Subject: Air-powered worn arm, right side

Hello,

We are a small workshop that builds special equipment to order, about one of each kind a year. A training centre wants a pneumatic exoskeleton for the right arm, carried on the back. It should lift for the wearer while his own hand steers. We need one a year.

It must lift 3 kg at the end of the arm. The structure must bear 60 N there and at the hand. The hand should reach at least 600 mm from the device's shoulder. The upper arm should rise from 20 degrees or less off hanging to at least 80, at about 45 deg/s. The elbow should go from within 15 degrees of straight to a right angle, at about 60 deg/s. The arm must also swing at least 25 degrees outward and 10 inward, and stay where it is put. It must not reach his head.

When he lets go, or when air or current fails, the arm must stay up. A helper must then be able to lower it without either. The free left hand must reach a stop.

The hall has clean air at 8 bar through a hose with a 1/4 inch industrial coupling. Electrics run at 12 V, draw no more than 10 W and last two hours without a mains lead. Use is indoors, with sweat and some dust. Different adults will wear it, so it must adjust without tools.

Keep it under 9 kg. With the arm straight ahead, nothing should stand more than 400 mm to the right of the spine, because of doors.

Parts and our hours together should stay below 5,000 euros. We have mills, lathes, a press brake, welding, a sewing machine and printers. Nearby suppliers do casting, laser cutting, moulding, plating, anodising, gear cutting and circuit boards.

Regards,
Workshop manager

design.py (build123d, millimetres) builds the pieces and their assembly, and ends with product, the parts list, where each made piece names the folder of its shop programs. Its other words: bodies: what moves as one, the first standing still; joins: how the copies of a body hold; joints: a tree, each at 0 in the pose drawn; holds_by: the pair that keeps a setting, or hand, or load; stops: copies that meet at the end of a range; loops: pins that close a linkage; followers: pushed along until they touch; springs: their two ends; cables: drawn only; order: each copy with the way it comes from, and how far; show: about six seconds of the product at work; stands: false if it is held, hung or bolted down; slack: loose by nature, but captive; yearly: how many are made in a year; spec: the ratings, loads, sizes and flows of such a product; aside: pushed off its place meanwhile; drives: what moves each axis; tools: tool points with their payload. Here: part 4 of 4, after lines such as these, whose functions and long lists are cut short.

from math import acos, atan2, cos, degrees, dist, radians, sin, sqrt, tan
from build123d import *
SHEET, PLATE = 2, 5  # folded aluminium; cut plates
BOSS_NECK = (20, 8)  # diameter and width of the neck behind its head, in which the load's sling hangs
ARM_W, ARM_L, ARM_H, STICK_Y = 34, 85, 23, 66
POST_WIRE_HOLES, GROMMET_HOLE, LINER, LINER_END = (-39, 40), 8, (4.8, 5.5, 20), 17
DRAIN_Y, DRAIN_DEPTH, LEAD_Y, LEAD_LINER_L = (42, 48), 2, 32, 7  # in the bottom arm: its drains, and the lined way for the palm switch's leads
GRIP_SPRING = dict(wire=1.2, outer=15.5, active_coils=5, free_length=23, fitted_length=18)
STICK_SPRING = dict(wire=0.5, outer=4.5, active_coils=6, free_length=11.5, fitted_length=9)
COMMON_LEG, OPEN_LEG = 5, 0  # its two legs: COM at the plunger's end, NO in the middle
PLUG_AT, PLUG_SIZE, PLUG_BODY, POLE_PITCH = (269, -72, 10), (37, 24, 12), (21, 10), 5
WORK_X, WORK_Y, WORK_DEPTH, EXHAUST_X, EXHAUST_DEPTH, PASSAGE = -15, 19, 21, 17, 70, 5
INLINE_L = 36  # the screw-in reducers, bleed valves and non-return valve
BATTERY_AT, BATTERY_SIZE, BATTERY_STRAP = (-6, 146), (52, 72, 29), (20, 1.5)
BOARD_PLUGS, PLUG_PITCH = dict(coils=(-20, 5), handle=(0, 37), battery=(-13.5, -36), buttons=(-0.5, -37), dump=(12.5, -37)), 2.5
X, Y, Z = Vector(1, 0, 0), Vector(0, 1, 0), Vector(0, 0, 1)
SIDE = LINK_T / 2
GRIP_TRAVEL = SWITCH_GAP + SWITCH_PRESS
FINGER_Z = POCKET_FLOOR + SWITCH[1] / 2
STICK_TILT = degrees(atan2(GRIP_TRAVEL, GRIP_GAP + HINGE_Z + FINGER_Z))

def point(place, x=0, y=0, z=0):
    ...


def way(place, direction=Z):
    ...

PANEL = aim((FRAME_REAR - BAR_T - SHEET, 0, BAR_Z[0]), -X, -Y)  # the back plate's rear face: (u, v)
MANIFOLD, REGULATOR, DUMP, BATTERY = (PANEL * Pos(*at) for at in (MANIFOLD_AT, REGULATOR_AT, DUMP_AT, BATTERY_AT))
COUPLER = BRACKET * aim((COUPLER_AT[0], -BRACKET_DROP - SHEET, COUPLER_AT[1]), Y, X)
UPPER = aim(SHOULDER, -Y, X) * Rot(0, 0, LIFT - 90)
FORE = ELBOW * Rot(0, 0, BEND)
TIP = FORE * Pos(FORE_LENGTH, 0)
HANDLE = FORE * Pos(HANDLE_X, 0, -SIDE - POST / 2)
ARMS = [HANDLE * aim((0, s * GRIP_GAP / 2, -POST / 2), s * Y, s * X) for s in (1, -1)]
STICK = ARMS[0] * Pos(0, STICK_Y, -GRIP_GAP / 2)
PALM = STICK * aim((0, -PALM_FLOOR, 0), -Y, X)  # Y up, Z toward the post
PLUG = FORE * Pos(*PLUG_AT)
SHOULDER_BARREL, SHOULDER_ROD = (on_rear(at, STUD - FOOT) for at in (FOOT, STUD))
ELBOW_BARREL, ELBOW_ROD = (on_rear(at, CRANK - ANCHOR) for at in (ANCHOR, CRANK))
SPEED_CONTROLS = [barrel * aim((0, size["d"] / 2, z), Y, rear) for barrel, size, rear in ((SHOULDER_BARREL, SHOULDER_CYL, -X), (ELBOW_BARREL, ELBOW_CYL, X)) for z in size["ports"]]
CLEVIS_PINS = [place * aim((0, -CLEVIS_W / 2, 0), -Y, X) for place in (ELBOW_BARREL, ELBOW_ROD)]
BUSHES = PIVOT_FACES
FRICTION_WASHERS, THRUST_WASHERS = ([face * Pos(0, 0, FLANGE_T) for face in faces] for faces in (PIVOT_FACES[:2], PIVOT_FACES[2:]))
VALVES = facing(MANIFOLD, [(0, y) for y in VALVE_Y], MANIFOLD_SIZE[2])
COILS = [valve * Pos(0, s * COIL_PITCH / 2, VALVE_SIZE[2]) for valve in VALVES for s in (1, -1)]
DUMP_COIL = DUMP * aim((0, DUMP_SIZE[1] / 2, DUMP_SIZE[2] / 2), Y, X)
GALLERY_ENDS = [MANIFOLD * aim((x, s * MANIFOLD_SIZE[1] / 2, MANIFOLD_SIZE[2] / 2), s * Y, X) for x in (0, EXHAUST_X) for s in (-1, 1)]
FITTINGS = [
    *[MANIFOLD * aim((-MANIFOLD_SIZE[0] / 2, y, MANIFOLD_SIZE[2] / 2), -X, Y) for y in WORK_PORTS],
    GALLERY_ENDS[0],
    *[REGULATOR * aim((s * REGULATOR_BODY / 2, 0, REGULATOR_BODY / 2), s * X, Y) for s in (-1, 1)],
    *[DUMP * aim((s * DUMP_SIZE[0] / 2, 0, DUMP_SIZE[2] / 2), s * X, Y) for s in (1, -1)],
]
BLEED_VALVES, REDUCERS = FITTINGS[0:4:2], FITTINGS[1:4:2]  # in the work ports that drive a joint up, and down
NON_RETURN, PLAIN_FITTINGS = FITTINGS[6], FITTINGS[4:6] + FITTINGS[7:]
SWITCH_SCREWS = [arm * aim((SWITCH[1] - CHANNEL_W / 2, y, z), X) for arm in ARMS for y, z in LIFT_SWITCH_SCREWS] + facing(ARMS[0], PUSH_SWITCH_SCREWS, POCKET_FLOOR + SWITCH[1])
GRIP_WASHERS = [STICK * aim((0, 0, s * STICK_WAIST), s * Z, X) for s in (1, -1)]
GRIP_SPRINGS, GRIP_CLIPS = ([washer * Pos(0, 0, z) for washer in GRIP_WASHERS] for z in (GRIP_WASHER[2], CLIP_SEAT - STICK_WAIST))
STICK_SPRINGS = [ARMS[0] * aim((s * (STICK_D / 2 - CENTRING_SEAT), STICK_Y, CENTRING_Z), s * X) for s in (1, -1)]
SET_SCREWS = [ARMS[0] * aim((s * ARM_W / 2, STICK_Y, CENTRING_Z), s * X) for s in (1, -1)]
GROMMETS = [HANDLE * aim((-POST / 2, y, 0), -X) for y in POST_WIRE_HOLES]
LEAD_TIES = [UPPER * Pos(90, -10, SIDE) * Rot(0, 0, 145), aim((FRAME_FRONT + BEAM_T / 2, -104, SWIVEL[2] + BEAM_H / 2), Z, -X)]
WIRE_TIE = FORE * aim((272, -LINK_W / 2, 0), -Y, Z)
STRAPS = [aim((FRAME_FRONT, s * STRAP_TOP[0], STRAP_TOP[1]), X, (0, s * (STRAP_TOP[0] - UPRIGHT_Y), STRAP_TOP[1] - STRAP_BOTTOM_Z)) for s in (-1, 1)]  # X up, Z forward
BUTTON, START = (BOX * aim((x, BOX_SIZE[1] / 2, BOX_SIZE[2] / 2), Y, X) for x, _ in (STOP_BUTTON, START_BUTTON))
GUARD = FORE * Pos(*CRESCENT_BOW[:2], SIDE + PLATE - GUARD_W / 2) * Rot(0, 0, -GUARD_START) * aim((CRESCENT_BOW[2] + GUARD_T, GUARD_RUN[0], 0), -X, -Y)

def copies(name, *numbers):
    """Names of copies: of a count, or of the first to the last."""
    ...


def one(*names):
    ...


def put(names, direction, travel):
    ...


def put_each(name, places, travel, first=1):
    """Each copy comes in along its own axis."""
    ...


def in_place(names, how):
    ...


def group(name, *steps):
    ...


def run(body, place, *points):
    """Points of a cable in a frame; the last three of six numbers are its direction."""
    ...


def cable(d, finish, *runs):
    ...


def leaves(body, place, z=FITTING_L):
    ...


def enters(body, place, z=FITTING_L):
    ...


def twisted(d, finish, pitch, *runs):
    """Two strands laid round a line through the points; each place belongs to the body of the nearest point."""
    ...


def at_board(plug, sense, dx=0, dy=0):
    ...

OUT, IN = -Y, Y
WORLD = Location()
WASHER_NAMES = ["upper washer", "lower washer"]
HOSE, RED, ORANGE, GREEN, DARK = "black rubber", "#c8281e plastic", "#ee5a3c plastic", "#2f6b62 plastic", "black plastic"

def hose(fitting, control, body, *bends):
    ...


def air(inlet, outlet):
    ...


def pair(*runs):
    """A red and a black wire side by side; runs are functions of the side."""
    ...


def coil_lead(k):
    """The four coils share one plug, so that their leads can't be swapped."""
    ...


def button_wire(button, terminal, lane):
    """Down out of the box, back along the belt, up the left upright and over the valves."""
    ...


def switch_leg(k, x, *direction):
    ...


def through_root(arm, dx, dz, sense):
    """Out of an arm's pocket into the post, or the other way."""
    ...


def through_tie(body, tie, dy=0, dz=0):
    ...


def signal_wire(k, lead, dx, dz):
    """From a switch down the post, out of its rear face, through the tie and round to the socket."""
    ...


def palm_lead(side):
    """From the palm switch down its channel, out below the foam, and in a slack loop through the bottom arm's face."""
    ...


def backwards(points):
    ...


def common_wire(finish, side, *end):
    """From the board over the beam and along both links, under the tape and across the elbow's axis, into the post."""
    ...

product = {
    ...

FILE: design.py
    "springs": [
        # The upper spring holds the grip on centre with 6 N and the lower with 14: up takes about 10 N, and down 17, more than a resting hand weighs.
        *[{"copy": copy, "from": [washer, point(place)], "to": ["stick", point(place, z=GRIP_SPRING["fitted_length"])]} for copy, washer, place in zip(one("Grip spring", "Rest spring"), WASHER_NAMES, GRIP_SPRINGS)],
        *[{"copy": f"Stick spring-{k + 1}", "from": ["stick", point(place)], "to": ["forearm", point(place, z=STICK_SPRING["fitted_length"])]} for k, place in enumerate(STICK_SPRINGS)],
    ],
    # At the regulator's 8 bar the shoulder's cylinder pulls 834 N and the elbow's pushes 458 N; the valves' closed centres hold the arm.
    # The levers' reach changes as they turn: rated is the least torque within the range at any swivel, peak the most, both less a tenth for the seals.
    # The level arm with 3 kg asks 66% of the shoulder cylinder's force, and still rises on 6.5 bar. The bumpers inside the cylinders end both ranges.
    "drives": [
        {"joint": "shoulder", "by": one("Shoulder barrel", "Shoulder rod"), "rated": 42, "peak": 56, "speed": 45},
        {"joint": "elbow", "by": one("Elbow barrel", "Elbow rod"), "rated": 16, "peak": 25, "speed": 60},
    ],
    # The load hangs by a cord or its own handle, less than 5 mm thick, in the neck of the wrist boss, on the far side of the forearm from the grip and its wires.
    # Trapped air is a spring: the arm takes a load up from where it stands, and sets it down until the sling is slack.
    "tools": [{"on": "Wrist boss-1", "at": point(TIP, z=SIDE + PLATE + BOSS_NECK[1] / 2), "payload_kg": 3}],
    # Air: red hose, coupler, filter regulator, non-return valve, dump valve, manifold; the upper valve feeds the shoulder, the lower the elbow.
    # Each coil opens the port beside it. The lowering ports are reduced, to 1.5 bar at the shoulder and 2.5 at the elbow, so that no chamber passes 8 bar under the payload.
    # Each cylinder port is metered in as well as out, so that an empty cylinder fills slowly.
    # A stop or a flat battery centres both valves and vents only the supply: the closed centres keep the arm where it is. The non-return valve does so if the hose is pulled.
    # The guarded button in each lifting port lets that joint down by hand, through its speed control, without air or current.
    # For service, the hose is uncoupled and the grip worked each way until all four chambers are empty.
    # 12 V rail: NiMH pack, 2 A fuse and polarity guard on the board, stop button, a relay that the start button pulls in and that then holds itself (0.02 A), dump coil (chopped to 0.23 A) and all else.
    # After a stop, or when the battery is plugged in, nothing is live until the start button is pressed. Each of the board's plugs has a size of its own.
    # Each switch drives the joint that moves the handle the way the hand pushes: up and down the elbow, forward and back the shoulder (chopped to 0.23 A a coil, through one MOSFET each).
    # The thin red wire takes 12 V to the palm switch, which feeds the four switches' commons only while a hand holds the grip; the commands leave by their NO legs.
    # The thin dark wire takes the same feed back to a fifth MOSFET in the coils' common return, so that letting go ends a stuck or leaking command too.
    # Each input draws 17 mA, which a film of sweat can't pass. Legs and splices are sealed in glue-lined shrink sleeves, and the board is varnished.
    # The one grip can't press two opposite switches, and springs to centre when let go.
    "cables": [
        cable(11, "#a8302c rubber", run("pack", COUPLER, (0, 0, -44, 0, 0, -1), (8, 20, -92), (35, 85, -106), (130, 250, -106))),
        cable(6, HOSE, leaves("pack", COUPLER, 20), run("pack", WORLD, (-38, 92, 190)), enters("pack", FITTINGS[5])),
        cable(6, HOSE, leaves("pack", NON_RETURN, INLINE_L), run("pack", PANEL, (140, 68, 17), (165, 107, 14), (152, 143, 12)), enters("pack", FITTINGS[7])),
        cable(6, HOSE, leaves("pack", FITTINGS[8]), enters("pack", FITTINGS[4])),
        hose(0, 1, "shoulder barrel", (-70, 72, 485), (-135, 10, 450), (-205, -120, 425), (-175, -210, 435)),
        hose(1, 0, "shoulder barrel", (-62, 70, 440), (-120, 0, 385), (-165, -130, 295), (-135, -212, 245)),
        hose(2, 2, "elbow barrel", (-80, 80, 405), (-160, 10, 400), (-265, -190, 395), (-262, -335, 408), (-135, -318, 436)),
        hose(3, 3, "elbow barrel", (-70, 70, 355), (-150, 0, 335), (-258, -190, 372), (-252, -335, 388), (-110, -322, 326)),
        *pair(lambda s: run("pack", BATTERY, (BATTERY_SIZE[0] / 2, 26 + s, 15, 1, 0, 0)), lambda s: run("pack", PANEL, (58, 186 + s, 34), (88 + s, 235, 32)), lambda s: at_board("battery", -1, 2 * s)),
        button_wire(BUTTON, (-4, 0, -35), -1), button_wire(BUTTON, (4, 0, -35), 0), button_wire(START, (2.5, 0, -22), 1),
        cable(1.6, DARK, run("pack", BUTTON, (4, 0, -34, 1, 0, 0)), run("pack", START, (-2.5, 0, -22, 0, 0, 1))),
        *pair(lambda s: run("pack", DUMP_COIL, (11, 2 * s, 16, 1, 0, 0)), lambda s: run("pack", PANEL, (122 + s, 205, 26), (117 + s, 245, 28)), lambda s: at_board("dump", -1, 1.25 * s)),
        *[wire for k in range(len(COILS)) for wire in coil_lead(k)],
        *twisted(2.8, ORANGE, 34, run("connector", PLUG, (-PLUG_SIZE[0], 0, 0, -1, 0, 0)),
                 run("forearm", WORLD, (366, -322, 254), (332, -330, 194), (264, -335, 155), (190, -335, 161)),
                 run("upper arm", WORLD, (130, -335, 185), (82, -335, 226), (47, -335, 287), (24, -335, 377), (21, -335, 457)),
                 through_tie("upper arm", LEAD_TIES[0]), run("upper arm", WORLD, (39, -327, 527), (52, -314, 554), (46, -262, 580)),
                 run("pack", WORLD, (42, -195, 592), (42, -128, 605)), through_tie("pack", LEAD_TIES[1]), run("pack", WORLD, (-24, -101, 590), (-54, -101, 530), (-42, -101.5, 497)), at_board("handle", -1, -1.5 * PLUG_PITCH)),
        signal_wire(0, switch_leg(0, OPEN_LEG, -1, 0, 0), -0.9, -1.4),
        signal_wire(1, switch_leg(1, OPEN_LEG, -1, 0, 0) + run("forearm", ARMS[1], (-0.6, LEAD_Y, 13)), -1.3, -0.6),
        *[signal_wire(k, switch_leg(k, OPEN_LEG, -1, 0, 0) + run("forearm", ARMS[0], (s * 11.5, 28, FINGER_Z), (s * 3, 25.5, FINGER_Z - 1.4)), 1.4 * s, 0.2) for k, s in ((2, 1), (3, -1))],
        common_wire(RED, 1, run("forearm", HANDLE, (6.5, 24, 1), (6.5, -58, 1)), through_root(ARMS[1], 1.2, -0.6, -1), run("forearm", ARMS[1], (1.4, LEAD_Y - 6, 11)), backwards(palm_lead(-1))),
        cable(1.2, DARK, palm_lead(1), run("forearm", ARMS[1], (-1.6, LEAD_Y + 6, 11.5), (-1.8, 48, 10.4)), switch_leg(1, COMMON_LEG, 1, 0, 0)),
        cable(1.2, DARK, switch_leg(1, COMMON_LEG, -0.8, 0, -0.6), run("forearm", ARMS[1], (1.6, 46, 13.5), (0.6, LEAD_Y - 1, 15)), through_root(ARMS[1], 0, 1.4, 1),
              run("forearm", HANDLE, (2, -72, 1), (7, -50, -4), (7, 0, -4), (7, 50, -4), (2, 70, -1)), through_root(ARMS[0], 0.9, -1.4, -1), run("forearm", ARMS[0], (-1.7, 46, 11)), switch_leg(0, COMMON_LEG, 1, 0, 0)),
        common_wire(DARK, -1, run("forearm", HANDLE, (2, 58, 3)), through_root(ARMS[0], 0, 1.5, -1), run("forearm", ARMS[0], (1.8, 47, 10.4)), switch_leg(0, COMMON_LEG, 1, 0, 0)),
        cable(1.2, DARK, switch_leg(0, COMMON_LEG, -1, 0.3, 0), run("forearm", ARMS[0], (1.8, 44, 8.4), (1.8, 36, 8.4), (0, 29, 13), (4.5, 26, 19), (13.3, 31, 19.8)), switch_leg(2, COMMON_LEG, 1, 0, 0)),
        cable(1.2, DARK, switch_leg(2, COMMON_LEG, 1, 0, 0), run("forearm", ARMS[0], (10, 49, 17.5), (0, 52, 19.5), (-10, 49, 17.5)), switch_leg(3, COMMON_LEG, -1, 0, 0)),
    ],
    "order": [
        {"put": one("Upright", "Arm upright")},
        put(copies("Small sleeve", 8) + copies("Large sleeve", 6), -X, 25), put(copies("Large sleeve", 7, 8) + copies("Side sleeve", 2), -Y, 45),
        put(copies("Cross bar", 3), -X, 30),
        put(one("Top beam"), X, 30), put(copies("Beam bolt", 6), X, 50), put(copies("Frame washer", 6), -X, 20), put(copies("Beam nut", 6), -X, 20),
        group("valve block", {"put": one("Manifold")}, *put_each("Bleed valve", BLEED_VALVES, 10), *put_each("Pressure reducer", REDUCERS, 10)),
        group("valve panel",
              {"put": one("Back plate")}, put(copies("Standoff", 4), X, 15),
              put(["@valve block"], -X, 30), put(copies("Manifold screw", 2), X, 20),
              put(one("Valve") + copies("Valve coil", 2), -X, 30), put(["Valve-2"] + copies("Valve coil", 3, 4), -X, 50), put(copies("Valve screw", 4), -X, 40),
              put(one("Filter regulator"), -X, 30), put(one("Dump valve", "Dump coil"), -X, 30), put(copies("Air unit screw", 4), X, 15),
              *put_each("Push-in fitting", PLAIN_FITTINGS, 10), *put_each("Non-return valve", [NON_RETURN], 10), *put_each("Port plug", GALLERY_ENDS[1:2], 10), *put_each("Silencer", GALLERY_ENDS[2:], 10),
              put(one("Driver board"), -X, 20), put(copies("Board screw", 4), -X, 15),
              put(one("Battery"), -X, 40), *in_place(one("Battery strap"), "threaded")),
        put(["@valve panel"], -X, 40), put(copies("Waist bar", 2), X, 40),
        put(copies("Frame bolt", 5) + one("Bar bolt"), X, 45), put(copies("Frame nut", 6), -X, 20), put(copies("Panel bolt", 3), X, 15), put(copies("Panel nut", 3), -X, 20),
        group("outrigger", {"put": one("Outrigger flange")}, put(copies("Outrigger rail", 2), OUT, 20), put(one("Outrigger post"), OUT, 20), put(copies("Gusset", 2), -X, 20)),
        put(["@outrigger"], OUT, 30), put(copies("Side bolt", 2), OUT, 65), put(copies("Frame washer", 7, 8), IN, 15), put(copies("Side nut", 2), IN, 15),
        group("inlet", {"put": one("Inlet bracket")}, put(one("Air coupler"), -Z, 30), put(one("Coupler nut"), Z, 25)),
        put(["@inlet"], Y, 60), put(copies("Bracket bolt", 2), Y, 45), put(copies("Frame washer", 9, 10), -Y, 15), put(copies("Side nut", 3, 4), -Y, 15),
        group("fork", {"put": one("Shoulder block")}, put(one("Key pin"), Z, 15)),
        put(["@fork"], -X, 40), put(copies("Block screw", 4), X, 35),
        group("swivel yoke", {"put": one("Yoke")}, *put_each("Bush", BUSHES[:2], 15), put(one("Shoulder stop pin"), OUT, 20), *put_each("Friction washer", FRICTION_WASHERS, 10)),
        put(["@swivel yoke"], OUT, 45), put(one("Pressure sleeve"), Z, 20), put(one("Disc springs"), -Z, 15), put(one("Swivel screw"), -Z, 105), put(one("Pivot washer"), Z, 25), put(one("Pivot nut"), Z, 25),
        group("shoulder cylinder",
              {"put": one("Shoulder barrel", "Shoulder rod", "Foot ball")}, put(one("Shoulder jam nut"), way(SHOULDER_ROD), 35),
              *put_each("Speed control", SPEED_CONTROLS[:2], 12)),
        put(["@shoulder cylinder"], -X, 40), put(one("Foot bolt"), OUT, 50), put(one("Foot nut"), IN, 20),
        group("inner leg",
              {"put": one("Shoulder lever")}, put(one("Lever bush"), IN, 15), put(one("Lever strut"), OUT, 20), put(copies("Lever screw", 4), IN, 25),
              put(one("Rod end", "Ball stud"), OUT, 30), put(one("Stud nut"), IN, 20)),
        # The cylinder's rod is pushed in while the inner leg slides on to the yoke's neck, and is then screwed into its rod end.
        {**put(["@inner leg"], OUT, 55), "aside": {copy: way(SHOULDER_ROD, -60 * Z) for copy in one("Shoulder rod", "Shoulder jam nut")}},
        group("shoulder head", {"put": one("Shoulder knuckle")}, *put_each("Bush", BUSHES[2:4], 15, 3), *put_each("Thrust washer", THRUST_WASHERS[:2], 10)),
        group("upper link",
              {"put": one("Upper tube")}, put(["@shoulder head"], way(UPPER, -X), 60), put(copies("Link sleeve", 3), OUT, 30), put(one("Inner collar"), IN, 40), put(one("Outer collar"), OUT, 20)),
        # Neck and pivot screw line up the shoulder's three bearings; only then is the link screwed to the strut.
        put(["@upper link"], OUT, 30), put(one("Shoulder screw"), OUT, 105), put(one("Cylinder plate"), OUT, 20), put(copies("Strut screw", 4), OUT, 50),
        group("elbow head", {"put": one("Elbow knuckle")}, *put_each("Bush", BUSHES[4:], 15, 5), *put_each("Thrust washer", THRUST_WASHERS[2:], 10, 3)),
        group("sprung stick",
              {"put": one("Stick")}, put(one("Grip"), way(STICK), 170), put(one("Grip key"), way(PALM), 25), put(one("Palm switch"), way(PALM), 10), put(one("Grip sleeve"), way(STICK), 160),
              *put_each("Grip washer", GRIP_WASHERS, 50), *put_each("Grip spring", GRIP_SPRINGS[:1], 50), *put_each("Rest spring", GRIP_SPRINGS[1:], 50),
              *[put([f"Grip clip-{k + 1}"], way(clip, -X), 20) for k, clip in enumerate(GRIP_CLIPS)]),
        group("handle",
              {"put": one("Handle post")}, *put_each("Grommet", GROMMETS, 10), put(copies("Link sleeve", 4, 5), OUT, 30), put(copies("Arm sleeve", 4), IN, 30),
              put(one("Bottom arm"), IN, 20), put(copies("Arm dowel", 3, 4), OUT, 35), put(copies("Arm screw", 3, 4), OUT, 45), put(one("Lead liner"), way(STICK), 15),
              put(["@sprung stick"], way(STICK), 30), put(one("Hinge pin"), IN, 35),
              put(one("Top arm"), way(STICK), 30), put(copies("Arm dowel", 2), OUT, 35), put(copies("Arm screw", 2), OUT, 45),
              *[{"put": [f"Wire liner-{k + 1}"], "path": [way(arm, Y * (LINER[2] + 1)), way(arm, Z * ARM_H)]} for k, arm in enumerate(ARMS)],
              *[put([f"Microswitch-{k + 1}", f"Switch plunger-{k + 1}"], way(ARMS[k == 1]), 30) for k in range(4)], *put_each("Switch screw", SWITCH_SCREWS, 25),
              put(one("Finger pin"), IN, 55),
              *put_each("Stick spring", STICK_SPRINGS, 20), *put_each("Spring screw", SET_SCREWS, 10),
              *put_each("Arm cover", ARMS, 15), put(copies("Cover screw", 2), way(ARMS[0]), 15), put(copies("Cover screw", 3, 4), way(ARMS[1]), 15),
              *in_place(copies("Wide band", 2) + copies("Narrow band", 2) + copies("Corner tape", 2) + copies("Arm tape", 2), "wound")),  # corner and arm tapes are only pressed on
        group("forearm link",
              {"put": one("Forearm tube")}, put(["@elbow head"], way(FORE, -X), 60), put(one("Crescent"), OUT, 20), put(copies("Crescent bolt", 4), IN, 50), put(copies("Crescent nut", 4), OUT, 20),
              put(one("Edge guard"), way(GUARD, -Z), 20), put(one("Wrist knuckle"), way(FORE, X), 75), put(one("Wrist plate"), OUT, 20), put(one("Wrist screw"), OUT, 30),
              put(one("Wrist boss"), OUT, 20), put(one("Boss screw"), OUT, 40), put(one("Sling screw"), OUT, 30), put(copies("Wrist bolt", 2), OUT, 50), put(copies("Wrist nut", 2), IN, 15),
              put(["@handle"], IN, 30), put(copies("Handle bolt", 2), OUT, 75), put(copies("Wrist nut", 3, 4), IN, 15)),
        # The cheeks close on the forearm from both sides. Stop pin and pivot screw line them up; only then are their nuts tightened.
        put(["@forearm link"], way(FORE, X), 90), put(one("Elbow cheek"), OUT, 20), put(["Elbow cheek-2"], IN, 20), put(copies("Cheek bolt", 3), OUT, 55),
        put(one("Elbow stop pin"), OUT, 45), put(one("Elbow cup"), OUT, 20), put(one("Elbow screw"), OUT, 70),
        put(["Pivot washer-2"], IN, 25), put(["Pivot nut-2"], IN, 25), put(copies("Cheek nut", 3), IN, 20),
        group("elbow cylinder",
              {"put": one("Elbow barrel", "Elbow rod")}, put(one("Elbow jam nut"), way(ELBOW_ROD), 25), put(one("Rod clevis"), way(ELBOW_ROD), 20), *put_each("Speed control", SPEED_CONTROLS[2:], 12, 3)),
        put(["@elbow cylinder"], way(UPPER, -Y), 30), put(copies("Clevis pin", 2), OUT, 30), *[put([f"Pin clip-{k + 1}"], way(pin, -X), 15) for k, pin in enumerate(CLEVIS_PINS)],
        group("buttons", {"put": one("Button box")}, put(one("Stop button", "Start button"), Z, 45), put(one("Button nut", "Start nut"), -Z, 60)),
        group("belt", {"put": one("Buckle socket", "Buckle plug")}, put(["@buttons"], Y, 30), *in_place(one("Waist belt"), "threaded"), put(one("Kidney pad"), Z, 80), put(copies("Belt tail", 2), X, 30)),
        put(["@belt"], X, 30), put(copies("Belt washer", 2), X, 15), put(copies("Belt screw", 2), X, 25), put(copies("Strap nut", 3, 4), -X, 12), put(one("Back pad"), X, 20),
        *[step for k, strap in enumerate(STRAPS, 1) for step in (
            group(f"shoulder strap {k}", {"put": [f"Ladder lock-{k}", f"Strap anchor-{k}"]},
                  *in_place([f"Strap loop-{k}", f"Strap loop-{k + 2}", f"Upper strap-{k}", f"Lower strap-{k}", f"Strap keeper-{k}"], "threaded"), put([f"Shoulder pad-{k}"], way(strap, Y), 50)),
            put([f"@shoulder strap {k}"], X, 30))],
        put(copies("Strap bolt", 2), X, 35), put(copies("Strap washer", 2), -X, 10), put(copies("Strap nut", 2), -X, 12), *in_place(copies("Beam loop", 2), "threaded"),
        *in_place(copies("Link band", 3), "wound"),
        *put_each("Lead tie", LEAD_TIES, 10), *put_each("Wire tie", [WIRE_TIE], 10), put(one("Lead socket", "Lead plug"), OUT, 30), *in_place(one("Plug tie"), "tied"),
    ],
    "show": [
        {"move": {"grip push": STICK_TILT}, "seconds": 0.2},
        {"move": {"shoulder": 30}, "seconds": 0.7},
        {"move": {"grip lift": 0.2 - GRIP_TRAVEL}, "seconds": 0.1},
        {"move": {"shoulder": 60, "elbow": -75}, "seconds": 1.3},
        {"move": {"grip push": 0, "grip lift": 0}, "seconds": 0.1},
        {"move": {"swivel": -24}, "seconds": 0.7},
        {"move": {"swivel": 12}, "seconds": 0.9},
        {"move": {"grip push": -STICK_TILT}, "seconds": 0.1},
        {"move": {"shoulder": 0, "swivel": 0}, "seconds": 1.4},
        {"move": {"grip push": 0, "grip lift": GRIP_TRAVEL}, "seconds": 0.2},
        {"move": {"elbow": 0}, "seconds": 1.3},
        {"move": {"grip lift": 0}, "seconds": 0.2},
    ],
    "spec": {
        "grams": 7300, "volts": 12, "watts": 10,
        "loads": [{"in": "Manifold-1", "bar": 8}, *[{"on": copy, "newtons": 60, "way": list(-Z)} for copy in one("Wrist boss", "Handle post")]],
        "flows": [
            air(point(FITTINGS[5], z=8), point(FITTINGS[6], z=8)),
            air(point(FITTINGS[7], z=8), point(FITTINGS[8], z=8)),
            air(point(FITTINGS[4], z=8), point(VALVES[0], z=4)),
            *[air(point(VALVES[k // 2], WORK_X, WORK_Y * (-1) ** k, 4), point(FITTINGS[k], z=8)) for k in range(4)],
        ],
    },
}
